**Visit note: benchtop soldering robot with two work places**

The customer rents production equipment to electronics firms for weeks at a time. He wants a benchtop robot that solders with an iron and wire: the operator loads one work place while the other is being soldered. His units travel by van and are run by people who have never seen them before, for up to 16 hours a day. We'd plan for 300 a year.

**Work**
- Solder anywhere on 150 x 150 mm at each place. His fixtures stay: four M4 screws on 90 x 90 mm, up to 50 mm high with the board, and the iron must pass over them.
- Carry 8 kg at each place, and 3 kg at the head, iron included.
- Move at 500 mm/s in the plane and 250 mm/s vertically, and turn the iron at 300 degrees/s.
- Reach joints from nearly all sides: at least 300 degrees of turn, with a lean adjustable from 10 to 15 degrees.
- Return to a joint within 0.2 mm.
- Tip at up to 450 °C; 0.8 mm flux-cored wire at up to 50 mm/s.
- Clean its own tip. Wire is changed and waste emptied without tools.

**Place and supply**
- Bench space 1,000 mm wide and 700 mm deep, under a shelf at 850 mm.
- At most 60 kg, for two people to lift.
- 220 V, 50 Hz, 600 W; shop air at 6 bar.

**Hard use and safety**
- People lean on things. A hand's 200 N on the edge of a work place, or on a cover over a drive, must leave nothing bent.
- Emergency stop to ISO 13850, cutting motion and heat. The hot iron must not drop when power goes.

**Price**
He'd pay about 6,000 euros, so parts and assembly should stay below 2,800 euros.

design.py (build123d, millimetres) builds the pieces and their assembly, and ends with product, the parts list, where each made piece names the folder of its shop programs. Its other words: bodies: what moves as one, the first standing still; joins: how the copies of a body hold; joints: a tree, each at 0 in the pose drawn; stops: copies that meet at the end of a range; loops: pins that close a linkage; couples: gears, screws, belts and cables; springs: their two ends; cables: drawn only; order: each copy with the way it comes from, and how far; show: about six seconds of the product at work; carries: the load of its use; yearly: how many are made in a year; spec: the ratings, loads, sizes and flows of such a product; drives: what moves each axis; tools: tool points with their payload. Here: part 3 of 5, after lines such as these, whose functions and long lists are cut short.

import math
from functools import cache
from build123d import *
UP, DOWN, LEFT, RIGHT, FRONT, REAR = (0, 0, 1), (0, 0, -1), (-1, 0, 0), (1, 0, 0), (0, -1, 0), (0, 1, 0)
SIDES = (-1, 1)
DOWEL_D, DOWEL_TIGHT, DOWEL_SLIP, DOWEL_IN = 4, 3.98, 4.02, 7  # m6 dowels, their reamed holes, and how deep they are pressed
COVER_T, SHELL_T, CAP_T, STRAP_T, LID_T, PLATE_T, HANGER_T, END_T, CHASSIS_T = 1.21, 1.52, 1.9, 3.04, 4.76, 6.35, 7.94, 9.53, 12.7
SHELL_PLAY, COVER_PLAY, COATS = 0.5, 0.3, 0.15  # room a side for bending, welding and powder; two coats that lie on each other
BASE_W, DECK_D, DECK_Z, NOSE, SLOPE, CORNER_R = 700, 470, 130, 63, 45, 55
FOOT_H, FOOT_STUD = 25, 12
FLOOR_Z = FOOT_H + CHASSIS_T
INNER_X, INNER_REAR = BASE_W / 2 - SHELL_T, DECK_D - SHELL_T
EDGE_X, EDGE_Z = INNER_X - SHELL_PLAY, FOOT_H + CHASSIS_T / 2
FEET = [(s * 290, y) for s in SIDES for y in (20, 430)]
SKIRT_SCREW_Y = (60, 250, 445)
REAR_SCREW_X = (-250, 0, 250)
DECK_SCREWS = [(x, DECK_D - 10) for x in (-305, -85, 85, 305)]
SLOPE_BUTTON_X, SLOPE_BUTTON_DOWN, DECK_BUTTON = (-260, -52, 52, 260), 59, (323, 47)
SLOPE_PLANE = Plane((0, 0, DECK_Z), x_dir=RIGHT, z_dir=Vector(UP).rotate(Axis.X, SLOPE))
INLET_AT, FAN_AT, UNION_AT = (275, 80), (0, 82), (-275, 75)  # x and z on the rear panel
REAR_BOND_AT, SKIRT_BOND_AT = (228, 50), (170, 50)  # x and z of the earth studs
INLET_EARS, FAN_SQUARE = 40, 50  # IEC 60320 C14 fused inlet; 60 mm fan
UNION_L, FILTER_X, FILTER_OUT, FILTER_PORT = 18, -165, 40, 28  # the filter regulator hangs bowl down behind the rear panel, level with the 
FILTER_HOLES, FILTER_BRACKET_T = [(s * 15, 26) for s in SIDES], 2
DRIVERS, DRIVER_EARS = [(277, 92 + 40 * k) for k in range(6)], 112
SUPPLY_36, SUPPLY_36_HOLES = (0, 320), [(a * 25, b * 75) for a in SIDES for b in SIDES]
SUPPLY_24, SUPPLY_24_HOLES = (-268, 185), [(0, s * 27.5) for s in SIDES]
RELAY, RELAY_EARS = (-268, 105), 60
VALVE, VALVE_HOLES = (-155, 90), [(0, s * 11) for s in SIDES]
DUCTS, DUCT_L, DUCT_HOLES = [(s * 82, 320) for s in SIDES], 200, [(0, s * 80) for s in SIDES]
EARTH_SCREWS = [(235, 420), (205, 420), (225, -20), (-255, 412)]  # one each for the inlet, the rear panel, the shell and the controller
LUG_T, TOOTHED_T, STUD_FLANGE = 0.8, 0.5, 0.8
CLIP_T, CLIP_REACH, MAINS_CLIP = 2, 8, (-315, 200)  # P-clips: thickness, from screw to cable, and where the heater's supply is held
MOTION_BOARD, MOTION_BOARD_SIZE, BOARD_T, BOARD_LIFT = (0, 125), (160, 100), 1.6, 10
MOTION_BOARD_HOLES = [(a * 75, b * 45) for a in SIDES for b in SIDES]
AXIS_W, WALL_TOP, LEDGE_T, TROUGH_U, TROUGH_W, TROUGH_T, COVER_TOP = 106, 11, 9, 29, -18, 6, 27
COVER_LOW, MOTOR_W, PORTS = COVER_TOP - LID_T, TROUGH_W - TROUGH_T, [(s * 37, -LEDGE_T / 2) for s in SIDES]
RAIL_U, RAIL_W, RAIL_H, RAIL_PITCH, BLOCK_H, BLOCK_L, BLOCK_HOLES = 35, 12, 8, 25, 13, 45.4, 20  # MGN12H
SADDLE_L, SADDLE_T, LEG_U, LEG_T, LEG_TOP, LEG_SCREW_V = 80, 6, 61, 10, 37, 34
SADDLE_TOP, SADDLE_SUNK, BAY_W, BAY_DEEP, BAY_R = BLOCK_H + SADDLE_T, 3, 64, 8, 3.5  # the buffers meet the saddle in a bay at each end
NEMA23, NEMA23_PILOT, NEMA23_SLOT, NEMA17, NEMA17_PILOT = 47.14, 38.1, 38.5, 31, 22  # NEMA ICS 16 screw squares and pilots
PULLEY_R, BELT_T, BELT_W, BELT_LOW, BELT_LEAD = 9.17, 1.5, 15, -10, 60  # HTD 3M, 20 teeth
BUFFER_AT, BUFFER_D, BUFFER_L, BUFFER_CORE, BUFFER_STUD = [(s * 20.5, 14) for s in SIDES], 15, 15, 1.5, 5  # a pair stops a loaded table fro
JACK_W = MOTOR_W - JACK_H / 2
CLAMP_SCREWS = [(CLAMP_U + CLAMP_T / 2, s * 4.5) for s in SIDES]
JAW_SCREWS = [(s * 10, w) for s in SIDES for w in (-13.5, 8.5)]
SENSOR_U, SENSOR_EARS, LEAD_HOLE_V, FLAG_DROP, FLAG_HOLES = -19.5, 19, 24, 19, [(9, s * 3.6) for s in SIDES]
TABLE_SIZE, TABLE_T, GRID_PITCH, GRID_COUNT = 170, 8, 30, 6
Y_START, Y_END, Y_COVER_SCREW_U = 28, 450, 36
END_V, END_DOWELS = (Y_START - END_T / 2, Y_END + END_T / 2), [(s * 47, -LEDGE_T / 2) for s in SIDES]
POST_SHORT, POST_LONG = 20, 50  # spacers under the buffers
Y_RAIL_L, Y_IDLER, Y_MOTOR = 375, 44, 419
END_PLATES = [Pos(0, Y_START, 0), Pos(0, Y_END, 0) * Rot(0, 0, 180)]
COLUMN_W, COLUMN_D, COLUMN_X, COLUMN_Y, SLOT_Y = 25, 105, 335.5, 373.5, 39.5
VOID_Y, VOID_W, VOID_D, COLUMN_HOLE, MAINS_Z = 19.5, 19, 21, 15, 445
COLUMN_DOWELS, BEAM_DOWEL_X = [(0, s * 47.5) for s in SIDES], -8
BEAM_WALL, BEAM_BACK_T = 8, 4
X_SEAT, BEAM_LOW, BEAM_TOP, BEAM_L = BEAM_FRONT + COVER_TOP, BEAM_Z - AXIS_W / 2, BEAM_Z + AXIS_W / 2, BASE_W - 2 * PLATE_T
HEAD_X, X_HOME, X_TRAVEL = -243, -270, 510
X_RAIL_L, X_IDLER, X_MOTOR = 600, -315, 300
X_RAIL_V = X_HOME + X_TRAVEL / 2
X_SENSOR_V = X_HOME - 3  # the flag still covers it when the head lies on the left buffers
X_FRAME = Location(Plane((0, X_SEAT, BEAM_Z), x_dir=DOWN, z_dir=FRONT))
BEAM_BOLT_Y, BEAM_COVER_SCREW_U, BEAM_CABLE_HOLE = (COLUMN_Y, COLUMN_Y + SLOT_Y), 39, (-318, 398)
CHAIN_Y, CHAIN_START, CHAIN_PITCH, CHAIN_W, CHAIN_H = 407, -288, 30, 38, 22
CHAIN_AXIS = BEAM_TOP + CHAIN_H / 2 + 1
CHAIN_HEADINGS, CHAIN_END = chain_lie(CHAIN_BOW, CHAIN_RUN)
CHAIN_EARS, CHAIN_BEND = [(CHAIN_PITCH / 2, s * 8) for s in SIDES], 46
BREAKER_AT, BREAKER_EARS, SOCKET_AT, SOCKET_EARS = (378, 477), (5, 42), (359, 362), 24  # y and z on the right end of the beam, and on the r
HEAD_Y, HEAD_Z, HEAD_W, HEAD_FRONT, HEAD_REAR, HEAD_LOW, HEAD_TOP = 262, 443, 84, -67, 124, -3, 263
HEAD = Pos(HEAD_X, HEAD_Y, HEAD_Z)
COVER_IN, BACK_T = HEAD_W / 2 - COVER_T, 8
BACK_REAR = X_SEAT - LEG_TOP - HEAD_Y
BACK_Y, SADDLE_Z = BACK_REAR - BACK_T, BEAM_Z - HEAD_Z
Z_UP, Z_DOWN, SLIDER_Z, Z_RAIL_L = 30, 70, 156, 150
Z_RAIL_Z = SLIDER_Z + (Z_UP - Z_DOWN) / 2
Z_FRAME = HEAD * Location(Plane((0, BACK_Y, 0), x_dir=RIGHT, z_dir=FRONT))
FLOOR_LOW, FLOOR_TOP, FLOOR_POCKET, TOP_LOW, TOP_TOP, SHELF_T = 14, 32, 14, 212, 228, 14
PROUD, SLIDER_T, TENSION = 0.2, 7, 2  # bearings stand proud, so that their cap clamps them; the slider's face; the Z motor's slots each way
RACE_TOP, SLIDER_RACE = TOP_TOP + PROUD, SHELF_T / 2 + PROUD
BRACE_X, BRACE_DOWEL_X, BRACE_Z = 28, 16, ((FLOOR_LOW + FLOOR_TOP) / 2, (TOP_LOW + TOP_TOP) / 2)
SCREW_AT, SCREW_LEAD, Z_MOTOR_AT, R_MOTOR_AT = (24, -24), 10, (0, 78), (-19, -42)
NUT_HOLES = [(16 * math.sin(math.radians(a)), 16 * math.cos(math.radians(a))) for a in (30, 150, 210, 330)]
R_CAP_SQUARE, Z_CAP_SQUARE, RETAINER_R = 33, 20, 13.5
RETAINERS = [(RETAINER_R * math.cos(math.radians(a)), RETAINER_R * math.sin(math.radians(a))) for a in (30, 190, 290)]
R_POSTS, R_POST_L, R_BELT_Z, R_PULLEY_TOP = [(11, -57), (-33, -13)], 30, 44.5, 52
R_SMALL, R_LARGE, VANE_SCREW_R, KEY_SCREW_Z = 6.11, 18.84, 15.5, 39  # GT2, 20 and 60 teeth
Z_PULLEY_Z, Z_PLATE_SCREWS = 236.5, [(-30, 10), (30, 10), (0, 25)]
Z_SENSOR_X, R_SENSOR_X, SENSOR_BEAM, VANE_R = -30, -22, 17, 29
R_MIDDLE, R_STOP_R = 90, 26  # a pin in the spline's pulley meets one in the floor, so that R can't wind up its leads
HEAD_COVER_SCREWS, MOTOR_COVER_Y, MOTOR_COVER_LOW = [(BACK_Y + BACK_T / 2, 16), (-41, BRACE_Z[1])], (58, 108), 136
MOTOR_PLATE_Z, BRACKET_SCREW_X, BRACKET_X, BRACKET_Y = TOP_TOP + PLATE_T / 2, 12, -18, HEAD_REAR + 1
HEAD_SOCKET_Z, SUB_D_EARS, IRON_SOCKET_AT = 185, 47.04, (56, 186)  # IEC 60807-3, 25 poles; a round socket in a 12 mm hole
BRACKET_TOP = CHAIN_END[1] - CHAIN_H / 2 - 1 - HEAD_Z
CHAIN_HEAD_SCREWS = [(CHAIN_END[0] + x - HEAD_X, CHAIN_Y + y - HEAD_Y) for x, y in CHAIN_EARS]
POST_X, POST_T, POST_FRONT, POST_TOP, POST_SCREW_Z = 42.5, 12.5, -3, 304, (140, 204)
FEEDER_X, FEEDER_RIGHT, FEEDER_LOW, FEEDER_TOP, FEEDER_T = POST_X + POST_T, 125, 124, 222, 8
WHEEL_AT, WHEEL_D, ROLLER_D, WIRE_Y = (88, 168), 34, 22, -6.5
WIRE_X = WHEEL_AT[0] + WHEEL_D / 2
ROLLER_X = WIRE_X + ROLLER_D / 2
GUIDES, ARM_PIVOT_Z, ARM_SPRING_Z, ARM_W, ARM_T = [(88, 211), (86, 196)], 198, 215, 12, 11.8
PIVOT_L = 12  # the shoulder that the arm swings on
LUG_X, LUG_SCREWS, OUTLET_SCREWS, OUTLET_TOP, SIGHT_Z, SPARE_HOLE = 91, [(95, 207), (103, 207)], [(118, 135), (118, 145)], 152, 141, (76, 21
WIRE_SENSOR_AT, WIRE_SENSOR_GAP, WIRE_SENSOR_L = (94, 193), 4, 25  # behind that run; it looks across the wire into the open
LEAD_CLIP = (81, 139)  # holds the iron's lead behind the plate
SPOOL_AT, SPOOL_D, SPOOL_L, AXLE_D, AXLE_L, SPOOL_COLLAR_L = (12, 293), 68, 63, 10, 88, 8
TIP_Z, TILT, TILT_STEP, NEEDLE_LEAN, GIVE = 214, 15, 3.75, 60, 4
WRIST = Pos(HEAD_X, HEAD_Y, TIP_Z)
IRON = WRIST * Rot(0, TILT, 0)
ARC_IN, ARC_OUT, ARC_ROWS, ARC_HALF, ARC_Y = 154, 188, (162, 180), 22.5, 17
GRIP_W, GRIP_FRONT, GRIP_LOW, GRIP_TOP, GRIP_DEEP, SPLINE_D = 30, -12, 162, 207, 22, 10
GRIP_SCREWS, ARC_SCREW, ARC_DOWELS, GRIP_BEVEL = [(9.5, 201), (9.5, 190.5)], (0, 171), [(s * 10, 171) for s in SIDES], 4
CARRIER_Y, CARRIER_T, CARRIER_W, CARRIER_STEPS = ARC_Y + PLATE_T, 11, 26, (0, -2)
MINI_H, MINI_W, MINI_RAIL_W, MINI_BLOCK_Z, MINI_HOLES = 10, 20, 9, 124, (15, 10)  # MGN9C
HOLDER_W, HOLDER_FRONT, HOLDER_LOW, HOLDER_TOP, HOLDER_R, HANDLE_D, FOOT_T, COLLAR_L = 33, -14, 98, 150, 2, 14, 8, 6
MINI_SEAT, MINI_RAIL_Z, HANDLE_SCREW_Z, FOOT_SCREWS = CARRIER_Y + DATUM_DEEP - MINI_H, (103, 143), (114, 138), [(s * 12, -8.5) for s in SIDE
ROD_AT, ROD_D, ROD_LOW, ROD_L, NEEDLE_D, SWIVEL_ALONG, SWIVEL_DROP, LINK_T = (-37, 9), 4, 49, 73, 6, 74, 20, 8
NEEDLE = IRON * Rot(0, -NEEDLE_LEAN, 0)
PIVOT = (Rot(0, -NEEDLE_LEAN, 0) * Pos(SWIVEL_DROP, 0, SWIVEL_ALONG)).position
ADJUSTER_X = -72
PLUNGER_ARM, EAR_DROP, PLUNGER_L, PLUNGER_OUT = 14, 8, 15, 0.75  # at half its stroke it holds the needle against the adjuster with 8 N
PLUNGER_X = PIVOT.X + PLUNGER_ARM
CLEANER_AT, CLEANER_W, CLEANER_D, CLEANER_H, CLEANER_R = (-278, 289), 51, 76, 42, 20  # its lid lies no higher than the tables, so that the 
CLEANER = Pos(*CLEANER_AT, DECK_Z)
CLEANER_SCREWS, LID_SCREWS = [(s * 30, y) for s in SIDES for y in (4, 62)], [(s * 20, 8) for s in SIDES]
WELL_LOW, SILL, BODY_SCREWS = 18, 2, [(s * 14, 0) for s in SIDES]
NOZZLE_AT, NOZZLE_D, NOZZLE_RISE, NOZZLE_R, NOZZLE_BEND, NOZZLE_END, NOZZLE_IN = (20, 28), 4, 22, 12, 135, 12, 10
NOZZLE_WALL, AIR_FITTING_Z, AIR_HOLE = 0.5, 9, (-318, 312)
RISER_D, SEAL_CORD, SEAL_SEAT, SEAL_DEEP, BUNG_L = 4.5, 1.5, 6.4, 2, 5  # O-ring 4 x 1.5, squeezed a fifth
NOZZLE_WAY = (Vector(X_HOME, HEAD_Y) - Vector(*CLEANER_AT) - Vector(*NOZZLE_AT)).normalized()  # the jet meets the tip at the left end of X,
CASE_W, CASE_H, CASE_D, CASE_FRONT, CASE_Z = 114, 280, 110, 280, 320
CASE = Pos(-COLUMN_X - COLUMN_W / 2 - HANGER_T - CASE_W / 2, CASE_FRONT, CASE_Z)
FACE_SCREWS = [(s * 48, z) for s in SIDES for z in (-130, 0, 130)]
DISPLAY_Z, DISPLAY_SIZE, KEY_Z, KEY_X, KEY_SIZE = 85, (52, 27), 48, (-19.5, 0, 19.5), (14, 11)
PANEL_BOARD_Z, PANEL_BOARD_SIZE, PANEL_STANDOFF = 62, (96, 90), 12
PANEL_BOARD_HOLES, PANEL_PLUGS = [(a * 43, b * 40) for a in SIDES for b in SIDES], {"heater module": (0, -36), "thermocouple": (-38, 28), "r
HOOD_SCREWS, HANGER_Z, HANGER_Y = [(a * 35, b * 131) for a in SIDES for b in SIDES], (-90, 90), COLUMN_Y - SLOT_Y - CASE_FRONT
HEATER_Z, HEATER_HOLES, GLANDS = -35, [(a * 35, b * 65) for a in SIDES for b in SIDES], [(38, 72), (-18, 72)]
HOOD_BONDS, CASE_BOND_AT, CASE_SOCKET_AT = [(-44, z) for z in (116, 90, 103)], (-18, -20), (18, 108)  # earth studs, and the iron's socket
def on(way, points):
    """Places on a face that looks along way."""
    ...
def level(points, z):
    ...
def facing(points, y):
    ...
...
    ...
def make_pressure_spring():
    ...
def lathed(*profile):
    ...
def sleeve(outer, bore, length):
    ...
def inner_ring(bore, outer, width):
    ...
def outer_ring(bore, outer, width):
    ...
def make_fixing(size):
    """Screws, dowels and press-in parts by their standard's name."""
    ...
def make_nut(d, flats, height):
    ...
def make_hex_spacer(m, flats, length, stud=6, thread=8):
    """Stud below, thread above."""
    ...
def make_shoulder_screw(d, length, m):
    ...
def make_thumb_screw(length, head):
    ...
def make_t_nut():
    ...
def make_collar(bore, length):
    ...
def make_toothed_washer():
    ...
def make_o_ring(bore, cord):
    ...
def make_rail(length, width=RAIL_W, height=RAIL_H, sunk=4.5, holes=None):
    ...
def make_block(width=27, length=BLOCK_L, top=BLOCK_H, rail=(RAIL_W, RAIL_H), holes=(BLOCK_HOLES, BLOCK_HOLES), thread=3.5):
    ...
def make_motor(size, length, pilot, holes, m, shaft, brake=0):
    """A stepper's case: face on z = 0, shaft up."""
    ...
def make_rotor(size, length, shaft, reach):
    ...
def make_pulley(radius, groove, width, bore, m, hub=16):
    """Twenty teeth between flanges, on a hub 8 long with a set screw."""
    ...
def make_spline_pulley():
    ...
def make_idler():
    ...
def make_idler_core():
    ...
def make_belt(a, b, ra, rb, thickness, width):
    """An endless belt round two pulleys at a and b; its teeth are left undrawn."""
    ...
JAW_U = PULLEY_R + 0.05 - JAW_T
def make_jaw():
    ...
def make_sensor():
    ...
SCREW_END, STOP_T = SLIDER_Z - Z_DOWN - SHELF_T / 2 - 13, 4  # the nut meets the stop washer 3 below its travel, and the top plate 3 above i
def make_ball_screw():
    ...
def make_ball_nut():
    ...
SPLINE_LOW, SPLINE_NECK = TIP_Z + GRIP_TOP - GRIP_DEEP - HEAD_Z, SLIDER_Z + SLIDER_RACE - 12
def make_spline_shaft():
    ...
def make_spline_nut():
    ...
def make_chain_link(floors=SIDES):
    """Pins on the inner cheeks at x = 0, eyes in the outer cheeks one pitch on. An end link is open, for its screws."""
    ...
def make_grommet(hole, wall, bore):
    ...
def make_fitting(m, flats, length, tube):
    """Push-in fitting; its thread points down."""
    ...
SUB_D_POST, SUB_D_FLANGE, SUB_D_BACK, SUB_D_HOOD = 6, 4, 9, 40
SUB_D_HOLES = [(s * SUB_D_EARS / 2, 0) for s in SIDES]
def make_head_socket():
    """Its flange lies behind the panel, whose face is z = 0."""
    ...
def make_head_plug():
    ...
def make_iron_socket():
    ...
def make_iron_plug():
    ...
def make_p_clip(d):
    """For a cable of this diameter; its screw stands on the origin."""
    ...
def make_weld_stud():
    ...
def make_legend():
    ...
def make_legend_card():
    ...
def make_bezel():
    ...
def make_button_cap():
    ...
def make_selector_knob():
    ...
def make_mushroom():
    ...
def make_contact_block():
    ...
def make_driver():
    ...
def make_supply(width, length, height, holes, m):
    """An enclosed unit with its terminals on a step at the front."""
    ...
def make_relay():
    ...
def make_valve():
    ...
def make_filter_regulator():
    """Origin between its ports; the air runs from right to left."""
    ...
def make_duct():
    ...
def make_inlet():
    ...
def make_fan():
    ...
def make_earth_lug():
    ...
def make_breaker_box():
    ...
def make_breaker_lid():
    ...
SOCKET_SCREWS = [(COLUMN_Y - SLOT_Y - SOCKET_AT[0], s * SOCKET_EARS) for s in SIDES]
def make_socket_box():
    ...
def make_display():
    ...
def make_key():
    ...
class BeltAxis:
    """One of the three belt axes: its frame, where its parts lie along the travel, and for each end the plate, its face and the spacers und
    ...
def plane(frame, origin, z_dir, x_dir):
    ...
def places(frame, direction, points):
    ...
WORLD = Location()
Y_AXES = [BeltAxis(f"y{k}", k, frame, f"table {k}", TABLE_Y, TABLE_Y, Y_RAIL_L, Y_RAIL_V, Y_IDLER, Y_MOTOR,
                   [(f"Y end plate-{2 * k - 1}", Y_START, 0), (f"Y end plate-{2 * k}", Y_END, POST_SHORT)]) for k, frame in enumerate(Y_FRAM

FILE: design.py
X_AXIS = BeltAxis("x", 3, X_FRAME, "head", HEAD_X, X_SENSOR_V, X_RAIL_L, X_RAIL_V, X_IDLER, X_MOTOR, [("Beam end-1", -BEAM_L / 2, POST_SHORT), ("Beam end-2", BEAM_L / 2, POST_LONG)])
AXES = Y_AXES + [X_AXIS]
BUFFERS = [(host, place, post) for a in AXES for (host, v, post), inward in zip(a.ends, (REAR, FRONT)) for place in places(a.frame, inward, facing(BUFFER_AT, v))]
COLUMNS = [Pos(-COLUMN_X, COLUMN_Y, FLOOR_Z) * Rot(0, 0, 180), Pos(COLUMN_X, COLUMN_Y, FLOOR_Z)]
BUTTONS = [Location(SLOPE_PLANE) * Pos(x, -SLOPE_BUTTON_DOWN, 0) for x in SLOPE_BUTTON_X] + [Pos(s * DECK_BUTTON[0], DECK_BUTTON[1], DECK_Z) for s in SIDES]
INLET, FAN, UNION = (plane(WORLD, (x, y, z), z_dir, RIGHT) for (x, z), y, z_dir in ((INLET_AT, DECK_D, REAR), (FAN_AT, INNER_REAR, FRONT), (UNION_AT, DECK_D, REAR)))
FILTER = Pos(FILTER_X, DECK_D + FILTER_OUT, UNION_AT[1])
BONDS = [(host, plane(frame, *facing([at], y), inward, RIGHT)) for host, frame, at, y, inward in (
    ("Rear panel-1", WORLD, REAR_BOND_AT, INNER_REAR, FRONT), ("Skirt-1", WORLD, SKIRT_BOND_AT, SHELL_T - NOSE, REAR),
    *[("Controller hood-1", CASE, at, CASE_D - COVER_T, FRONT) for at in HOOD_BONDS], ("Controller case-1", CASE, CASE_BOND_AT, COVER_T, REAR))]
LUGS = [stud * Pos(0, 0, STUD_FLANGE) for _, stud in BONDS] + [Pos(x, y, FLOOR_Z) for x, y in EARTH_SCREWS]
CLIPS = [Pos(*MAINS_CLIP, FLOOR_Z), plane(HEAD, *facing([LEAD_CLIP], FEEDER_T), REAR, UP)]
NOZZLE = plane(CLEANER, (*NOZZLE_AT, LID_Z + STRAP_T), UP, NOZZLE_WAY)
NOZZLE_MOUTH = NOZZLE * Pos(NOZZLE_R, 0, NOZZLE_RISE) * Rot(0, NOZZLE_BEND, 0) * Pos(-NOZZLE_R, 0, NOZZLE_END)
AIR_INLET = places(CLEANER, FRONT, [(0, -CLEANER_D / 2, PLATE_T + AIR_FITTING_Z)])[0]
OUTSIDE_X = COLUMN_X + COLUMN_W / 2
BREAKER, SOCKET = plane(WORLD, (BASE_W / 2, *BREAKER_AT), RIGHT, REAR), plane(WORLD, (OUTSIDE_X, *SOCKET_AT), RIGHT, REAR)
T_NUTS = [plane(WORLD, (-OUTSIDE_X, COLUMN_Y - SLOT_Y, CASE_Z + z), LEFT, REAR) for z in HANGER_Z] + [SOCKET * Pos(*p, 0) for p in SOCKET_SCREWS]
PANEL_BOARD = plane(CASE, (0, PANEL_STANDOFF + BOARD_T, PANEL_BOARD_Z), FRONT, RIGHT)
CHAIN = Pos(CHAIN_START, CHAIN_Y, CHAIN_AXIS)
LINKS = [CHAIN]
for before, heading in zip(CHAIN_HEADINGS, CHAIN_HEADINGS[1:]):
    LINKS.append(LINKS[-1] * Pos(CHAIN_PITCH, 0, 0) * Rot(0, before - heading, 0))
SLIDER, BALL_SCREW = HEAD * Pos(0, 0, SLIDER_Z), HEAD * Pos(*SCREW_AT, 0) * Rot(0, 0, -90)
BALL_NUT = SLIDER * Pos(*SCREW_AT, -SHELF_T / 2)
Z_FLAG, Z_MOTOR = Z_FRAME * Pos(Z_SENSOR_X, SLIDER_Z, BLOCK_H - TROUGH_W), HEAD * Pos(*Z_MOTOR_AT, TOP_TOP) * Rot(0, 0, 90)
Z_PULLEYS = [BALL_SCREW * Pos(0, 0, Z_PULLEY_Z), Z_MOTOR * Pos(0, 0, Z_PULLEY_Z - TOP_TOP)]
R_PLATE_Z = FLOOR_TOP + R_POST_L
R_MOTOR = plane(HEAD, (*R_MOTOR_AT, R_PLATE_Z + STRAP_T), DOWN, FRONT)
R_PULLEY = R_MOTOR * Pos(0, 0, R_PLATE_Z + STRAP_T - R_BELT_Z - 15.25)
FEED_MOTOR = plane(HEAD, (WHEEL_AT[0], FEEDER_T, WHEEL_AT[1]), FRONT, UP)
WHEEL, ROLLER = FEED_MOTOR * Pos(0, 0, FEEDER_T - WHEEL_REAR), plane(HEAD, (ROLLER_X, ROLLER_REAR, WHEEL_AT[1]), FRONT, UP)
AXLE = plane(HEAD, (FEEDER_X, *SPOOL_AT), RIGHT, UP)
SPOOL_COLLAR = AXLE * Pos(0, 0, COLLAR_AT) * Rot(0, 0, -90)
HEAD_SOCKET = plane(HEAD, (BRACKET_X, BRACKET_Y + CAP_T, HEAD_SOCKET_Z), REAR, UP)
IRON_SOCKETS = places(CASE, REAR, facing([CASE_SOCKET_AT], CASE_D)) + places(HEAD, FRONT, facing([IRON_SOCKET_AT], BRACKET_Y))
PLUNGER = IRON * Pos(PLUNGER_X, 0, PIVOT.Z - EAR_DROP + PLUNGER_OUT)
SPRING_SEAT = plane(HEAD, (ROLLER_X - ARM_W / 2 + 3 - PRESSURE_SPRING["fitted_length"], FEEDER_T + ARM_T / 2, ARM_SPRING_Z), RIGHT, UP)
MINI_GUIDE = plane(IRON, (0, MINI_SEAT, 0), REAR, LEFT)
MINI_RAIL_MID = sum(MINI_RAIL_Z) / 2

# Every screw, dowel and press-in part: what it fixes -> standard size, body, seats
# Cap screws are of class 12.9. Medium threadlocker goes on all screws and nuts of the bridge, the belt axes, the head and the iron unit, thumb screws apart
FIXINGS = {}


def fix(name, size, body, seats):
    FIXINGS[name] = (size, body, seats)


for a in AXES:
    on_rail = [(s * RAIL_U, v) for s in SIDES for v in rail_screws(a.rail_l, a.rail_v)]
    fix(f"{a.name} rails", "ISO4762 M3x10", "frame", places(a.frame, UP, level([p for p in on_rail if abs(p[1] - a.at) > 27], 3.5)))
    fix(f"{a.name} rails under blocks", "ISO4762 M3x10", "frame", places(a.frame, UP, level([p for p in on_rail if abs(p[1] - a.at) <= 27], 3.5)))
    fix(f"{a.name} sensor", "ISO7380 M3x8", "frame", places(a.frame, UP, level(sensor_ears(SENSOR_U, a.home), TROUGH_W + 3)))
    fix(f"{a.name} idler", "ISO4762 M5x40", "frame", places(a.frame, UP, [(0, a.idler, BELT_LOW + BELT_W + 2)]))
    fix(f"{a.name} pulley", "ISO4026 M4x4", f"{a.name} rotor", places(a.pulley, RIGHT, [(7.5, 0, 4.5)]))
    fix(f"{a.name} motor", "ISO4762 M5x12", "frame", places(a.frame, UP, level(square(NEMA23, 0, a.motor), TROUGH_W)))
    fix(f"{a.name} flag", "ISO7380 M3x6", a.body, places(a.saddle, DOWN, level(about((SENSOR_U, 0), FLAG_HOLES), BLOCK_H - COVER_T)))
    fix(f"{a.name} clamp", "ISO4762 M3x10", a.body, places(a.saddle, UP, level(CLAMP_SCREWS, SADDLE_TOP - SADDLE_SUNK)))
    fix(f"{a.name} jaw", "ISO4762 M3x10", a.body, places(a.saddle, LEFT, [(JAW_U, v, w) for v, w in JAW_SCREWS]))
    fix(f"{a.name} saddle", "ISO4762 M3x6", a.body, places(a.saddle, UP, level(BLOCK_SCREWS, SADDLE_TOP - SADDLE_SUNK)))
    fix(f"{a.name} dowels", "ISO2338 4x12", a.body, places(a.saddle, UP, level(LEG_DOWELS, LEG_TOP - 8)))
    fix(f"{a.name} load", "ISO4762 M4x12", a.body, places(a.saddle, UP, level(LEG_SCREWS, LEG_TOP + TABLE_T - 4.2)))
for a in Y_AXES:
    fix(f"{a.name} ends", "ISO10642 M5x20", "frame", [p for end in END_PLATES for p in places(a.frame * end, FRONT, facing(PORTS, -END_T))])
    fix(f"{a.name} end dowels", "ISO2338 4x12", "frame", [p for end in END_PLATES for p in places(a.frame * end, FRONT, facing(END_DOWELS, DOWEL_IN))])
    fix(f"{a.name} jack", "ISO4762 M4x20", "frame", places(a.frame, FRONT, [(0, Y_START - END_T, JACK_W)]))
    fix(f"{a.name} cover", "ISO7380 M4x12", "frame", places(a.frame, UP, level(Y_COVER_SCREWS, COVER_TOP)))
fix("x jack", "ISO7380 M4x30", "frame", places(X_FRAME, FRONT, [(0, -BASE_W / 2, JACK_W)]))
fix("chassis dowels", "ISO2338 4x12", "frame", on(UP, level(CHASSIS_DOWELS, FLOOR_Z - DOWEL_IN)))
for k, place in enumerate(COLUMNS, 1):
    fix(f"column {k} dowel", "ISO2338 4x12", "frame", places(place, UP, [(BEAM_DOWEL_X, 0, COLUMN_L - DOWEL_IN)]))
for m, name, length in ((3, "24 V supply", 16), (4, "36 V supply", 16), (5, "Y modules", 25), (6, "columns", 30)):
    fix(name, f"ISO4762 M{m}x{length}", "frame", places(WORLD, DOWN, level(chassis_holes()[1][m], FOOT_H)))
fix("drivers", "ISO4762 M4x10", "frame", places(WORLD, UP, [(x + s * DRIVER_EARS / 2, y, FLOOR_Z + 3) for x, y in DRIVERS for s in SIDES]))
fix("relay", "ISO7380 M4x8", "frame", places(WORLD, UP, [(RELAY[0] + s * RELAY_EARS / 2, RELAY[1], FLOOR_Z + 2) for s in SIDES]))
fix("ducts", "ISO7380 M4x8", "frame", places(WORLD, UP, [(*p, FLOOR_Z + 1.5) for duct in DUCTS for p in about(duct, DUCT_HOLES)]))
fix("earth", "ISO7380 M4x8", "frame", places(WORLD, UP, level(EARTH_SCREWS, FLOOR_Z + LUG_T + TOOTHED_T)))
fix("mains clip", "ISO7380 M3x8", "frame", places(CLIPS[0], UP, [(0, 0, CLIP_T)]))
fix("valve", "ISO4762 M3x25", "frame", places(WORLD, UP, level(about(VALVE, VALVE_HOLES), FLOOR_Z + 19)))
fix("motion board", "ISO7380 M3x6", "frame", places(WORLD, UP, level(about(MOTION_BOARD, MOTION_BOARD_HOLES), FLOOR_Z + BOARD_LIFT + BOARD_T)))
fix("skirt", "ISO7380 M4x10", "frame", [p for s in SIDES for p in on((s, 0, 0), [(s * BASE_W / 2, y, EDGE_Z) for y in SKIRT_SCREW_Y])])
fix("deck nuts", "CLINCH M3", "frame", on(DOWN, level(about(CLEANER_AT, CLEANER_SCREWS), DECK_Z - SHELL_T)))
fix("rear nuts", "CLINCH M3", "frame", on(DOWN, level(DECK_SCREWS, DECK_Z - 2 * SHELL_T - COATS)) + places(INLET, DOWN, [(s * INLET_EARS / 2, 0, -SHELL_T) for s in SIDES])
    + places(FILTER, FRONT, facing(FILTER_HOLES, -FILTER_OUT - SHELL_T)))
fix("inlet", "ISO7380 M3x8", "frame", places(INLET, UP, [(s * INLET_EARS / 2, 0, 2.5) for s in SIDES]))
fix("fan", "ISO7380 M4x10", "frame", places(FAN, DOWN, level(square(FAN_SQUARE), -SHELL_T)))
fix("rear panel", "ISO7380 M4x10", "frame", on(REAR, [(x, DECK_D, EDGE_Z) for x in REAR_SCREW_X]))
fix("deck", "ISO7380 M3x6", "frame", on(UP, level(DECK_SCREWS, DECK_Z)))

fix("filter", "ISO7380 M3x6", "frame", places(FILTER, REAR, facing(FILTER_HOLES, FILTER_BRACKET_T - FILTER_OUT)))
fix("cleaner", "ISO4762 M3x10", "frame", places(CLEANER, UP, level(CLEANER_SCREWS, PLATE_T)))
fix("cleaner body", "ISO10642 M4x16", "frame", places(CLEANER, DOWN, level(BODY_SCREWS, 0)))
fix("bung", f"ISO4026 M5x{BUNG_L}", "frame", places(CLEANER, RIGHT, [(CLEANER_W / 2, NOZZLE_AT[1], PLATE_T + AIR_FITTING_Z)]))  # with thread sealant
fix("cleaner lid", "ISO7380 M3x8", "frame", places(CLEANER, UP, level(LID_SCREWS, LID_Z + STRAP_T)))
fix("beam", "ISO4762 M6x25", "frame", on(UP, [(s * COLUMN_X, y, BEAM_LOW + BEAM_WALL) for s in SIDES for y in BEAM_BOLT_Y]))
fix("beam ends", "ISO7380 M5x16", "frame", [p for s in SIDES for p in places(X_FRAME, (0, s, 0), facing(PORTS, s * BASE_W / 2))])
fix("beam cover", "ISO7380 M3x10", "frame", places(X_FRAME, UP, level(BEAM_COVER_SCREWS, COVER_TOP)))
fix("breaker", "ISO4762 M4x16", "frame", places(BREAKER, DOWN, [(0, z, -PLATE_T) for z in BREAKER_EARS]))
fix("socket", "ISO4762 M5x10", "frame", places(SOCKET, UP, level(SOCKET_SCREWS, 5)))
fix("chain on beam", "ISO7380 M3x8", "frame", places(CHAIN, UP, level(CHAIN_EARS, 2 - CHAIN_H / 2)))
fix("case nuts", "CLINCH M3", "frame", places(CASE, REAR, facing(FACE_SCREWS, COVER_T)) + places(CASE, FRONT, facing(HOOD_SCREWS, CASE_D - 2 * COVER_T)))
fix("case posts", f"STANDOFF M3x{PANEL_STANDOFF}", "frame", places(CASE, REAR, facing(PANEL_POSTS, 0)))
fix("panel board", "ISO7380 M3x6", "frame", places(PANEL_BOARD, DOWN, level(PANEL_BOARD_HOLES, 0)))
fix("face", "ISO7380 M3x6", "frame", places(CASE, FRONT, facing(FACE_SCREWS, -COVER_T)))
fix("hood", "ISO7380 M3x6", "frame", places(CASE, REAR, facing(HOOD_SCREWS, CASE_D)))
fix("heater", "ISO7380 M4x6", "frame", places(CASE, REAR, facing(about((0, HEATER_Z), HEATER_HOLES), CASE_D)))
fix("hanger", "ISO4762 M5x14", "frame", places(CASE, LEFT, [(CASE_W / 2 - COVER_T, HANGER_Y, z) for z in HANGER_Z]))

z_rail = rail_screws(Z_RAIL_L, Z_RAIL_Z)
fix("z rail", "ISO4762 M3x10", "head", places(Z_FRAME, UP, [(0, v, 3.5) for v in z_rail if abs(v - SLIDER_Z) > 27]))
fix("z rail under block", "ISO4762 M3x10", "head", places(Z_FRAME, UP, [(0, v, 3.5) for v in z_rail if abs(v - SLIDER_Z) <= 27]))
fix("z stop", "ISO7380 M4x10", "ball screw", places(BALL_SCREW, DOWN, [(0, 0, SCREW_END - STOP_T)]))
fix("head sensors", "ISO7380 M3x8", "head", places(Z_FRAME, UP, level(sensor_ears(Z_SENSOR_X, Z_SENSOR_Z) + R_SENSOR_EARS, 3)))
fix("z flag", "ISO7380 M3x6", "slider", places(Z_FLAG, DOWN, level(FLAG_HOLES, -COVER_T)))
fix("slider cap", "ISO7380 M3x8", "slider", places(SLIDER, UP, level(RETAINERS, SLIDER_RACE + CAP_T)))
fix("slider", "ISO4762 M3x10", "slider", places(Z_FRAME, UP, level(square(BLOCK_HOLES, 0, SLIDER_Z), BLOCK_H + SLIDER_T)))
fix("ball nut", "ISO4762 M4x20", "slider", places(BALL_NUT, DOWN, level(NUT_HOLES, -10)))
for name, z in zip(("floor", "top plate"), BRACE_Z):
    fix(name, "ISO4762 M5x16", "head", places(HEAD, REAR, [(s * BRACE_X, BACK_REAR, z) for s in SIDES]))
    fix(f"{name} dowels", "ISO2338 4x12", "head", places(HEAD, REAR, [(s * BRACE_DOWEL_X, BACK_Y - 6, z) for s in SIDES]))
fix("spline cap", "ISO7380 M3x8", "head", places(HEAD, UP, level(square(R_CAP_SQUARE), FLOOR_TOP + CAP_T)))
fix("screw cap", "ISO7380 M3x8", "head", places(HEAD, UP, level(square(Z_CAP_SQUARE, *SCREW_AT), RACE_TOP + CAP_T)))
fix("key", "ISO4026 M3x8", "spline drive", places(HEAD, RIGHT, [(NUT_D / 2 - 1.5 + 8, 0, KEY_SCREW_Z)]))
fix("r pin", "ISO2338 4x16", "spline drive", places(HEAD, LEFT, [(-12.5, 0, KEY_SCREW_Z)]))
fix("r stop", "ISO2338 4x16", "head", places(HEAD, UP, [(0, R_STOP_R, FLOOR_TOP - DOWEL_IN)]))
fix("vane", "ISO7380 M3x6", "spline drive", places(HEAD, UP, [(0, s * VANE_SCREW_R, R_PULLEY_TOP + COVER_T) for s in SIDES]))
fix("r motor", "ISO7380 M3x6", "head", places(R_MOTOR, UP, level(square(NEMA17), STRAP_T)))
fix("r pulley", "ISO4026 M3x4", "r rotor", places(R_PULLEY, RIGHT, [(6, 0, 4.5)]))
fix("r plate", "ISO7380 M4x10", "head", places(HEAD, UP, level(R_POSTS, R_PLATE_Z + STRAP_T)))
fix("screw pulley", "ISO4026 M4x5", "ball screw", places(Z_PULLEYS[0], RIGHT, [(7.5, 0, 4.5)]))
fix("z pulley", "ISO4026 M4x4", "z rotor", places(Z_PULLEYS[1], RIGHT, [(7.5, 0, 4.5)]))
fix("z motor", "ISO4762 M5x12", "head", places(Z_MOTOR, UP, level(square(NEMA23), PLATE_T)))
fix("z plate", "ISO4762 M4x16", "head", places(HEAD, UP, level(Z_PLATE_SCREWS, TOP_TOP + PLATE_T)))
fix("head cover", "ISO7380 M3x6", "head", [p for s in SIDES for p in places(HEAD, (s, 0, 0), [(s * HEAD_W / 2, *at) for at in HEAD_COVER_SCREWS])])
fix("motor cover", "ISO7380 M3x6", "head", [p for s in SIDES for p in places(HEAD, (s, 0, 0), [(s * HEAD_W / 2, y, MOTOR_PLATE_Z) for y in MOTOR_COVER_Y])])
fix("bracket nuts", "CLINCH M3", "head", places(HEAD, DOWN, level(CHAIN_HEAD_SCREWS, BRACKET_TOP - CAP_T)))
fix("bracket", "ISO7380 M3x8", "head", places(HEAD, REAR, [(BRACKET_X + s * BRACKET_SCREW_X, BRACKET_Y + CAP_T, MOTOR_PLATE_Z) for s in SIDES]))
fix("head plug", "ISO4762 M3x10", "head", places(HEAD_SOCKET, UP, level(SUB_D_HOLES, SUB_D_POST + 6)))
fix("chain on head", "ISO7380 M3x8", "head", places(HEAD, UP, level(CHAIN_HEAD_SCREWS, BRACKET_TOP + 3)))

fix("feed motor", "ISO4762 M3x8", "head", places(FEED_MOTOR, UP, level(square(NEMA17), FEEDER_T - 3.5)))
fix("lead clip", "ISO7380 M3x6", "head", places(CLIPS[1], UP, [(0, 0, CLIP_T)]))
fix("wheel", "ISO4026 M3x12", "feed wheel", places(WHEEL, RIGHT, [(14, 0, WHEEL_SCREW)]))
fix("roller", "ISO4762 M5x25", "pressure arm", places(ROLLER, UP, [(0, 0, 6)]))
fix("lug", "ISO4762 M3x20", "head", places(HEAD, REAR, facing(LUG_SCREWS, FEEDER_T + ARM_T + 1)))
fix("pressure", "ISO7380 M6x10", "head", places(SPRING_SEAT, DOWN, [(0, 0, -10)]))
fix("outlet", "ISO4762 M3x16", "head", places(HEAD, FRONT, facing(OUTLET_SCREWS, 3.5 - OUTLET_T)))
fix("feeder", "ISO4762 M4x16", "head", places(HEAD, LEFT, [(POST_X + 4.5, FEEDER_T / 2, z) for z in POST_SCREW_Z]))
fix("axle", "ISO4762 M5x16", "head", places(HEAD, LEFT, [(POST_X + 5.5, *SPOOL_AT)]))
fix("post", "ISO4762 M4x20", "head", places(HEAD, RIGHT, [(FEEDER_X, BACK_Y + BACK_T / 2, z) for z in POST_SCREW_Z]))

fix("shaft clamp", "ISO4762 M4x20", "wrist", places(WRIST, FRONT, facing(GRIP_SCREWS, GRIP_FRONT + 3)))
fix("arc dowels", "ISO2338 4x12", "wrist", places(WRIST, REAR, facing(ARC_DOWELS, ARC_Y - 6)))
fix("arc", "ISO4762 M5x30", "wrist", places(WRIST, FRONT, facing([ARC_SCREW], GRIP_FRONT + 5)))
fix("carrier dowels", "ISO2338 4x12", "wrist", places(IRON, FRONT, facing(CARRIER_DOWELS, CARRIER_Y + DOWEL_IN)))
fix("carrier", "ISO4762 M4x12", "wrist", places(IRON, REAR, facing(CARRIER_SCREWS, CARRIER_Y + CARRIER_T - 5)))
fix("mini block", "ISO4762 M3x8", "wrist", places(IRON, REAR, facing(MINI_SCREWS, CARRIER_Y + CARRIER_T - 4.5)))
fix("mini rail", "ISO4762 M3x8", "iron", places(IRON, REAR, [(0, MINI_SEAT + 3, z) for z in MINI_RAIL_Z]))
fix("handle", "ISO4026 M4x8", "iron", places(IRON, RIGHT, [(HANDLE_D / 2 + 8, 0, z) for z in HANDLE_SCREW_Z]))
fix("iron collar", "ISO4026 M3x4", "iron", places(IRON, RIGHT, [(HANDLE_D / 2 + 4, 0, HOLDER_TOP + COLLAR_L / 2)]))
fix("foot", "ISO4762 M3x16", "iron", places(IRON, DOWN, level(FOOT_SCREWS, FOOT_LOW)))
fix("link", "ISO4026 M3x6", "iron", places(IRON, RIGHT, [(ROD_AT[0] + ROD_D / 2 + 6, ROD_AT[1], PIVOT.Z)]))
fix("needle", "ISO4026 M3x6", "iron", places(NEEDLE, LEFT, [(-NEEDLE_D / 2 - 6, 0, SWIVEL_ALONG)]))

KINDS = {"ISO4762": "Cap screw", "ISO7380": "Button screw", "ISO10642": "Countersunk screw", "ISO4026": "Set screw", "ISO2338": "Dowel", "CLINCH": "Clinch nut", "STANDOFF": "Standoff"}


def piece_name(size):
    return f"{KINDS[size.split()[0]]} {size.split()[1]}"


def fixings(size):
    """All copies of one standard size."""
    return [place * make_fixing(size) for own, _, seats in FIXINGS.values() if own == size for place in seats]


def named(name):
    """The names of the copies that fix one thing."""
    size, _, seats = FIXINGS[name]
    before = sum(len(s) for own, _, s in list(FIXINGS.values())[:list(FIXINGS).index(name)] if own == size)
    return [f"{piece_name(size)}-{before + k + 1}" for k in range(len(seats))]


if __name__ == "__main__":
    saddle, clamp, jaw, flag, sensor, block = make_saddle(), make_belt_clamp(), make_jaw(), make_flag(), make_sensor(), make_block()
    channel, end_plate, y_cover, table, y_rail, x_rail = make_y_channel(), make_y_end_plate(), make_y_cover(), make_fixture_plate(), make_rail(Y_RAIL_L), make_rail(X_RAIL_L)
    motor_57, rotor_57, pulley_15 = make_motor(56.4, 56, NEMA23_PILOT, NEMA23, 5, 8), make_rotor(56.4, 56, 8, 30), make_pulley(PULLEY_R, 1.9, BELT_W, 8, 4)
    motor_42, rotor_42 = make_motor(42, 40, NEMA17_PILOT, NEMA17, 3, 5), make_rotor(42, 40, 5, 23)
    y_belt, x_belt = (make_belt((0, a.idler), (0, a.motor), PULLEY_R, PULLEY_R, BELT_T, BELT_W) for a in AXES[1:])
    column, beam_end, t_nut, driver, duct, guide = make_column(), make_beam_end(), make_t_nut(), make_driver(), make_duct(), make_wire_guide()
    legend, card, contacts, key, board_spacer, motor_post = make_legend(), make_legend_card(), make_contact_block(), make_key(), make_hex_spacer(3, 5.5, BOARD_LIFT), make_hex_spacer(4, 7, R_POST_L)
    link, weld_stud, earth_lug, earth_nut = make_chain_link(), make_weld_stud(), make_earth_lug(), make_nut(4, 7, 3.2)
    buffer_core = lathed((0, -BUFFER_STUD), (4, -BUFFER_STUD), (4, 0), (BUFFER_D, 0), (BUFFER_D, BUFFER_CORE), (0, BUFFER_CORE))
    buffer = lathed((0, BUFFER_CORE), (BUFFER_D, BUFFER_CORE), (BUFFER_D, BUFFER_L), (0, BUFFER_L))
    short_post, long_post, socket_post = make_hex_spacer(4, 7, POST_SHORT, BUFFER_STUD), make_hex_spacer(4, 7, POST_LONG, BUFFER_STUD), make_hex_spacer(3, 5, SUB_D_POST, thread=5)
    tension_block, toothed_washer = make_tension_block(), make_toothed_washer()
    sensor_thread = FEEDER_T - WIRE_Y - WIRE_SENSOR_GAP
    wire_sensor = lathed((0, 0), (4, 0), (4, sensor_thread), (6.5, sensor_thread), (6.5, WIRE_SENSOR_L), (0, WIRE_SENSOR_L))
    lock_nut, panel_nut, gland = make_nut(8, 13, 4), make_nut(12, 18, 6), make_fitting(12, 15, 22, 7)
    foot = lathed((0, 0), (36, 0), (40, 4), (40, FOOT_H), (8, FOOT_H), (8, FOOT_H + FOOT_STUD), (0, FOOT_H + FOOT_STUD))
    spool = lathed((10.4, 0), (SPOOL_D, 0), (SPOOL_D, 2), (22, 2), (22, SPOOL_L - 2), (SPOOL_D, SPOOL_L - 2), (SPOOL_D, SPOOL_L), (10.4, SPOOL_L))
    handle = lathed((0, FOOT_LOW - 2), (HANDLE_D - 0.03, FOOT_LOW - 2), (HANDLE_D - 0.03, 160), (11, 162), (8, 172), (0, 172))
    heater_tube = lathed((0, 18), (9, 18), (13.5, 22), (13.5, 33), (11, 35), (11, FOOT_LOW - 2), (0, FOOT_LOW - 2))
    needle = lathed((1.2, 4), (1.8, 4), (1.8, 20), (3.5, 23), (3.5, 38), (NEEDLE_D - 0.02, 42), (NEEDLE_D - 0.02, 90), (4, 90), (4, 80), (1.2, 80))
    bearings_r, bearings_top, bearings_z = [HEAD * Pos(0, 0, HUB_SEAT + 7 * k) for k in (0, 1)], [HEAD * Pos(0, 0, SPLINE_NECK + 6 * k) for k in (0, 1)], [BALL_SCREW * Pos(0, 0, RACE_TOP - 7 * k) for k in (2, 1)]
    shaft_ends = [HEAD * Pos(0, 0, SPLINE_NECK + 12), BALL_SCREW * Pos(0, 0, RACE_TOP)]

    assembly = Compound(children=[
        Pos(0, 0, FOOT_H) * make_chassis(),  # Chassis-1
        *[Pos(x, y, 0) * foot for x, y in FEET],  # Foot
        WORLD * make_deck(),  # Deck-1
        WORLD * make_skirt(),  # Skirt-1
        WORLD * make_rear_panel(),  # Rear panel-1
        *[place * legend for place in BUTTONS],  # Legend holder
        *[place * card for place in BUTTONS],  # Legend card
        *[BUTTONS[k] * contacts for k in (0, 1, 2, 4, 5)],  # Contact block
        BUTTONS[3] * make_contact_block(),  # Stop contact block-1
        *[BUTTONS[k] * make_bezel() for k in (0, 2, 4, 5)],  # Button bezel
        BUTTONS[0] * make_button_cap(),  # Blue cap-1
        *[BUTTONS[k] * make_button_cap() for k in (2, 5)],  # Green cap
        BUTTONS[4] * make_button_cap(),  # Yellow cap-1
        BUTTONS[1] * make_bezel(),  # Selector bezel-1
        BUTTONS[1] * make_selector_knob(),  # Selector knob-1
        BUTTONS[3] * make_bezel(),  # Stop collar-1
        BUTTONS[3] * make_mushroom(),  # Stop mushroom-1
        *[Pos(x, y, FLOOR_Z) * driver for x, y in DRIVERS],  # Stepper driver
        Pos(*SUPPLY_36, FLOOR_Z) * make_supply(115, 215, 30, SUPPLY_36_HOLES, 4),  # Drive supply-1
        Pos(*SUPPLY_24, FLOOR_Z) * make_supply(82, 99, 30, SUPPLY_24_HOLES, 3),  # Logic supply-1
        Pos(*RELAY, FLOOR_Z) * make_relay(),  # Stop relay-1
        Pos(*VALVE, FLOOR_Z) * make_valve(),  # Air valve-1
        *[Pos(x, y, FLOOR_Z) * duct for x, y in DUCTS],  # Wiring duct
        *[place * weld_stud for _, place in BONDS],  # Earth stud
        *[place * earth_lug for place in LUGS],  # Earth lug
        *[place * Pos(0, 0, LUG_T) * toothed_washer for place in LUGS],  # Earth washer
        *[place * Pos(0, 0, STUD_FLANGE + LUG_T + TOOTHED_T) * earth_nut for _, place in BONDS],  # Earth nut
        CLIPS[0] * make_p_clip(6),  # Mains clip-1
        Pos(*AIR_HOLE, DECK_Z) * make_grommet(7, SHELL_T, 4.5),  # Deck grommet-1
        *[Pos(x, y, FLOOR_Z) * board_spacer for x, y in about(MOTION_BOARD, MOTION_BOARD_HOLES)],  # Board spacer
        Pos(*MOTION_BOARD, FLOOR_Z + BOARD_LIFT) * make_motion_board(),  # Motion board-1
        INLET * make_inlet(),  # Mains inlet-1
        FAN * make_fan(),  # Fan-1
        UNION * make_fitting(12, 17, UNION_L, 6),  # Air union-1
        FILTER * make_filter_regulator(),  # Filter regulator-1
        *[place * gland for place in places(CASE, REAR, facing(GLANDS, CASE_D))],  # Cable gland
        *[place * panel_nut for place in places(UNION, DOWN, [(0, 0, -SHELL_T)]) + places(CASE, FRONT, facing(GLANDS + [CASE_SOCKET_AT], CASE_D - COVER_T)) + places(IRON_SOCKETS[1], DOWN, [(0, 0, -CAP_T)])],  # Panel nut
        *[place * make_iron_socket() for place in IRON_SOCKETS],  # Iron socket
        *[place * make_iron_plug() for place in IRON_SOCKETS],  # Iron plug

        *[a.frame * channel for a in Y_AXES],  # Y channel
        *[a.frame * end * end_plate for a in Y_AXES for end in END_PLATES],  # Y end plate
        *[a.frame * y_cover for a in Y_AXES],  # Y cover
        *[a.frame * Pos(s * RAIL_U, a.rail_v, 0) * y_rail for a in Y_AXES for s in SIDES],  # Y rail
        *[a.saddle * Pos(s * RAIL_U, 0, 0) * block for a in Y_AXES for s in SIDES],  # Y block
        *[a.frame * Pos(0, 0, BELT_LOW) * y_belt for a in Y_AXES],  # Y belt
        *[a.saddle * Pos(0, 0, LEG_TOP) * table for a in Y_AXES],  # Fixture plate
        *[a.saddle * saddle for a in AXES],  # Saddle
        *[a.saddle * clamp for a in AXES],  # Belt clamp
        *[a.saddle * jaw for a in AXES],  # Belt jaw
        *[a.rotor * motor_57 for a in AXES],  # Axis motor
        *[a.rotor * rotor_57 for a in AXES],  # Axis rotor
        *[a.pulley * pulley_15 for a in AXES],  # Axis pulley
        *[a.frame * Pos(0, a.idler, 0) * make_idler() for a in AXES],  # Idler
        *[a.frame * Pos(0, a.idler, 0) * make_idler_core() for a in AXES],  # Idler core
        *[a.frame * Pos(0, a.idler, 0) * tension_block for a in AXES],  # Tension block
        *[place * flag for place in [a.saddle * Pos(SENSOR_U, 0, BLOCK_H) for a in AXES] + [Z_FLAG]],  # Home flag
        *[place * sensor for place in [a.frame * Pos(SENSOR_U, a.home, TROUGH_W) for a in AXES] + [Z_FRAME * Pos(Z_SENSOR_X, Z_SENSOR_Z, 0), Z_FRAME * Pos(R_SENSOR_X, VANE_Z, 0) * Rot(0, 0, 90)]],  # Home sensor
        *[place * short_post for _, place, post in BUFFERS if post == POST_SHORT],  # Buffer post 20
        *[place * long_post for _, place, post in BUFFERS if post == POST_LONG],  # Buffer post 50
        *[place * Pos(0, 0, post) * buffer_core for _, place, post in BUFFERS],  # Buffer core
        *[place * Pos(0, 0, post) * buffer for _, place, post in BUFFERS],  # Buffer

        *[place * column for place in COLUMNS],  # Column
        *[place * t_nut for place in T_NUTS],  # T-nut
        X_FRAME * make_beam(),  # Beam-1
        *[X_FRAME * Pos(0, s * (BEAM_L + PLATE_T) / 2, 0) * beam_end for s in SIDES],  # Beam end
        X_FRAME * make_beam_cover(),  # Beam cover-1
        *[X_FRAME * Pos(s * RAIL_U, X_RAIL_V, 0) * x_rail for s in SIDES],  # X rail
        *[X_AXIS.saddle * Pos(s * RAIL_U, 0, 0) * block for s in SIDES],  # X block
        X_FRAME * Pos(0, 0, BELT_LOW) * x_belt,  # X belt-1
        Pos(*BEAM_CABLE_HOLE, BEAM_TOP) * make_grommet(22, BEAM_WALL, 18),  # Beam grommet-1

        *[place * make_grommet(COLUMN_HOLE, 3, 13) for place in on(LEFT, [(-OUTSIDE_X, COLUMN_Y + VOID_Y, SOCKET_AT[1])]) + on(RIGHT, [(OUTSIDE_X, COLUMN_Y + VOID_Y, MAINS_Z)])],  # Column grommet
        *[a.frame * Pos(SENSOR_U, a.home + LEAD_HOLE_V, TROUGH_W) * make_grommet(7, TROUGH_T, 4.5) for a in AXES],  # Sensor grommet
        LINKS[0] * make_chain_link([-1]),  # Chain foot-1
        *[place * link for place in LINKS[1:-1]],  # Chain link
        LINKS[-1] * make_chain_link([1]),  # Chain head-1
        BREAKER * make_breaker_box(),  # Breaker box-1
        BREAKER * make_breaker_lid(),  # Breaker lid-1
        SOCKET * make_socket_box(),  # Pendant socket box-1

        HEAD * make_back_plate(),  # Back plate-1
        Z_FRAME * Pos(0, Z_RAIL_Z, 0) * make_rail(Z_RAIL_L),  # Z rail-1
        Z_FRAME * Pos(0, SLIDER_Z, 0) * block,  # Z block-1
        SLIDER * make_slider(),  # Slider-1
        SLIDER * Pos(0, 0, SLIDER_RACE) * make_slider_cap(),  # Slider cap-1
        BALL_SCREW * make_ball_screw(),  # Ball screw-1
        BALL_SCREW * Pos(0, 0, SCREW_END - STOP_T) * sleeve(18, 4.3, STOP_T),  # Stop washer-1
        BALL_NUT * make_ball_nut(),  # Ball nut-1
        HEAD * make_top_plate(),  # Top plate-1
        *[place * inner_ring(8, 22, 7) for place in bearings_z],  # Screw bearing inner
        *[place * outer_ring(8, 22, 7) for place in bearings_z],  # Screw bearing outer
        HEAD * Pos(*SCREW_AT, RACE_TOP) * make_screw_cap(),  # Screw cap-1
        *[place * sleeve(11, 8.1, 2) for place in shaft_ends],  # Bearing spacer
        *[end * Pos(0, 0, 2) * lock_nut for end in shaft_ends],  # Lock nut
        Z_PULLEYS[0] * make_pulley(PULLEY_R, 1.9, 9, 6, 4),  # Screw pulley-1
        HEAD * Pos(0, 0, TOP_TOP) * make_z_motor_plate(),  # Z motor plate-1
        Z_MOTOR * make_motor(56.4, 56, NEMA23_PILOT, NEMA23, 5, 8, brake=32),  # Z motor-1
        Z_MOTOR * rotor_57,  # Z rotor-1
        Z_PULLEYS[1] * make_pulley(PULLEY_R, 1.9, 9, 8, 4),  # Z pulley-1
        HEAD * Pos(0, 0, Z_PULLEY_Z + 9.25) * make_belt(SCREW_AT, Z_MOTOR_AT, PULLEY_R, PULLEY_R, BELT_T, 9),  # Z belt-1
        HEAD * make_head_floor(),  # Head floor-1
        *[place * inner_ring(25, 37, 7) for place in bearings_r],  # Hub bearing inner
        *[place * outer_ring(25, 37, 7) for place in bearings_r],  # Hub bearing outer
        HEAD * Pos(0, 0, FLOOR_TOP) * make_spline_cap(),  # Spline cap-1
        HEAD * make_spline_hub(),  # Spline hub-1
        HEAD * make_spline_nut(),  # Spline nut-1
        HEAD * make_spline_shaft(),  # Spline shaft-1
        *[place * inner_ring(8, 19, 6) for place in bearings_top],  # Spline bearing inner
        *[place * outer_ring(8, 19, 6) for place in bearings_top],  # Spline bearing outer
        HEAD * make_spline_pulley(),  # Spline pulley-1
        HEAD * Pos(0, 0, R_PULLEY_TOP) * make_vane(),  # Home vane-1
        *[HEAD * Pos(x, y, FLOOR_TOP) * motor_post for x, y in R_POSTS],  # Motor post
        HEAD * Pos(0, 0, R_PLATE_Z) * make_r_motor_plate(),  # R motor plate-1
        *[place * motor_42 for place in (R_MOTOR, FEED_MOTOR)],  # Small motor
        *[place * rotor_42 for place in (R_MOTOR, FEED_MOTOR)],  # Small rotor
        R_PULLEY * make_pulley(R_SMALL, 1.1, 6, 5, 3, 14),  # R pulley-1
        HEAD * Pos(0, 0, R_BELT_Z) * make_belt((0, 0), R_MOTOR_AT, R_LARGE, R_SMALL, 0.9, 6),  # R belt-1
        HEAD * make_head_cover(),  # Head cover-1
        HEAD * make_head_cover_side(),  # Head cover side-1
        HEAD * make_motor_cover(),  # Motor cover-1
        HEAD * make_chain_bracket(),  # Chain bracket-1
        HEAD_SOCKET * make_head_socket(),  # Head socket-1
        *[HEAD_SOCKET * Pos(x, y, 0) * socket_post for x, y in SUB_D_HOLES],  # Socket post
        HEAD_SOCKET * make_head_plug(),  # Head plug-1

        HEAD * make_spool_post(),  # Spool post-1
        HEAD * make_feeder_plate(),  # Feeder plate-1
        WHEEL * make_feed_wheel(),  # Feed wheel-1
        HEAD * make_pressure_arm(),  # Pressure arm-1
        places(HEAD, REAR, [(ROLLER_X, FEEDER_T + PIVOT_L, ARM_PIVOT_Z)])[0] * make_shoulder_screw(5, PIVOT_L, 4),  # Arm pivot-1
        ROLLER * make_pressure_roller(),  # Pressure roller-1
        ROLLER * Pos(0, 0, 1) * inner_ring(5, 16, 5),  # Roller bearing inner-1
        ROLLER * Pos(0, 0, 1) * outer_ring(5, 16, 5),  # Roller bearing outer-1
        ROLLER * Pos(0, 0, -11) * sleeve(8, 5.2, 12),  # Roller spacer-1
        CLIPS[1] * make_p_clip(5),  # Lead clip-1
        HEAD * make_spring_lug(),  # Spring lug-1
        SPRING_SEAT * make_pressure_spring(),  # Pressure spring-1
        HEAD * make_outlet_block(),  # Outlet block-1
        places(HEAD, REAR, facing([WIRE_SENSOR_AT], WIRE_Y + WIRE_SENSOR_GAP))[0] * wire_sensor,  # Wire sensor-1
        places(HEAD, DOWN, [(WIRE_X, WIRE_Y, OUTLET_LOW)])[0] * make_fitting(5, 10, 23, 4),  # Tube fitting-1
        *[place * guide for place in places(HEAD, FRONT, facing(GUIDES, 0))],  # Wire guide
        AXLE * make_spool_axle(),  # Spool axle-1
        AXLE * Pos(0, 0, 3.2) * spool,  # Spool-1
        AXLE * Pos(0, 0, 5.2) * sleeve(30, 22, SPOOL_L - 4),  # Solder wire-1
        SPOOL_COLLAR * make_collar(AXLE_D, SPOOL_COLLAR_L),  # Spool collar-1
        places(SPOOL_COLLAR, RIGHT, [(AXLE_D / 2 + 6, 0, SPOOL_COLLAR_L / 2)])[0] * make_thumb_screw(6, 8),  # Spool thumb screw-1

        WRIST * make_shaft_clamp(),  # Shaft clamp-1
        WRIST * make_arc_plate(),  # Arc plate-1
        IRON * make_carrier(),  # Carrier-1
        MINI_GUIDE * Pos(0, MINI_RAIL_MID, 0) * make_rail(50, MINI_RAIL_W, 6.5, 3.5, (-20, 0, 20)),  # Iron rail-1
        MINI_GUIDE * Pos(0, MINI_BLOCK_Z, 0) * make_block(MINI_W, 28.9, MINI_H, (MINI_RAIL_W, 6.5), MINI_HOLES, 3),  # Iron guide-1
        IRON * make_iron_block(),  # Iron block-1
        IRON * make_foot_plate(),  # Foot plate-1
        IRON * Pos(0, GUIDE_Y, HOLDER_LOW) * make_iron_spring(),  # Iron spring-1
        places(IRON, DOWN, [(0, GUIDE_Y, FOOT_LOW)])[0] * make_shoulder_screw(4, FOOT_T + GIVE + SPRING_POCKET, 3),  # Spring guide-1
        IRON * handle,  # Iron handle-1
        IRON * Pos(0, 0, HOLDER_TOP) * make_collar(HANDLE_D, COLLAR_L),  # Iron collar-1
        IRON * heater_tube,  # Iron barrel-1
        IRON * lathed((0, 0), (1.2, 0), (6.5, 13), (6.5, 18), (0, 18)),  # Iron tip-1
        IRON * Pos(*ROD_AT, ROD_LOW) * make_needle_rod(),  # Needle rod-1
        places(IRON, FRONT, [(ROD_AT[0], ROD_AT[1] - ROD_D / 2 - 8, FOOT_LOW + FOOT_T / 2)])[0] * make_thumb_screw(8, 9),  # Rod thumb screw-1
        IRON * make_needle_link(),  # Needle link-1
        IRON * Pos(ADJUSTER_X, 0, 65.8) * make_thumb_screw(20, 6),  # Needle adjuster-1
        PLUNGER * lathed((1.84, 0), (3.2, 0), (4, 0.5), (4, PLUNGER_L), (0, PLUNGER_L), (0, 6), (1.84, 6)),  # Plunger body-1
        PLUNGER * lathed((0, -PLUNGER_OUT), (1.2, -PLUNGER_OUT), (1.8, 0.3 - PLUNGER_OUT), (1.8, 5), (0, 5)),  # Plunger pin-1
        NEEDLE * make_needle_swivel(),  # Needle swivel-1
        places(IRON, FRONT, [(PIVOT.X, -SWIVEL_T / 2, PIVOT.Z)])[0] * make_thumb_screw(16, 12),  # Swivel knob-1
        NEEDLE * needle,  # Needle-1

        CLEANER * make_cleaner_base(),  # Cleaner base-1
        CLEANER * Pos(0, 0, PLATE_T) * make_cleaner_body(),  # Cleaner body-1
        CLEANER * Pos(0, 0, LID_Z) * make_cleaner_lid(),  # Cleaner lid-1
        NOZZLE * make_air_nozzle(),  # Air nozzle-1
        CLEANER * Pos(*NOZZLE_AT, LID_Z - SEAL_DEEP + SEAL_CORD / 2) * make_o_ring(NOZZLE_D, SEAL_CORD),  # Nozzle seal-1
        CLEANER * Pos(0, 0, PLATE_T + WELL_LOW) * make_dross_tray(),  # Dross tray-1
        AIR_INLET * make_fitting(8, 11, 14, 4),  # Air fitting-1

        plane(WORLD, (-OUTSIDE_X, COLUMN_Y - SLOT_Y, CASE_Z), LEFT, UP) * make_hanger(),  # Hanger-1
        CASE * make_controller_hood(),  # Controller hood-1
        CASE * make_controller_case(),  # Controller case-1
        CASE * make_controller_face(),  # Controller face-1
        plane(CASE, (0, CASE_D - COVER_T, HEATER_Z), FRONT, LEFT) * make_supply(90, 150, 40, HEATER_HOLES, 4),  # Heater module-1
        PANEL_BOARD * make_panel_board(),  # Panel board-1
        PANEL_BOARD * Pos(0, DISPLAY_Z - PANEL_BOARD_Z, BOARD_T) * make_display(),  # Display-1
        *[PANEL_BOARD * Pos(x, KEY_Z - PANEL_BOARD_Z, BOARD_T) * key for x in KEY_X],  # Key

        *fixings("CLINCH M3"),  # Clinch nut M3
        *fixings("ISO2338 4x12"),  # Dowel 4x12
        *fixings("ISO2338 4x16"),  # Dowel 4x16
        *fixings("ISO4026 M3x4"),  # Set screw M3x4
        *fixings("ISO4026 M3x6"),  # Set screw M3x6
        *fixings("ISO4026 M3x8"),  # Set screw M3x8
        *fixings("ISO4026 M3x12"),  # Set screw M3x12
        *fixings("ISO4026 M4x4"),  # Set screw M4x4
        *fixings("ISO4026 M4x5"),  # Set screw M4x5
        *fixings("ISO4026 M4x8"),  # Set screw M4x8
        *fixings("ISO4026 M5x5"),  # Set screw M5x5
        *fixings("ISO4762 M3x6"),  # Cap screw M3x6
        *fixings("ISO4762 M3x8"),  # Cap screw M3x8
        *fixings("ISO4762 M3x10"),  # Cap screw M3x10
        *fixings("ISO4762 M3x16"),  # Cap screw M3x16
        *fixings("ISO4762 M3x20"),  # Cap screw M3x20
        *fixings("ISO4762 M3x25"),  # Cap screw M3x25
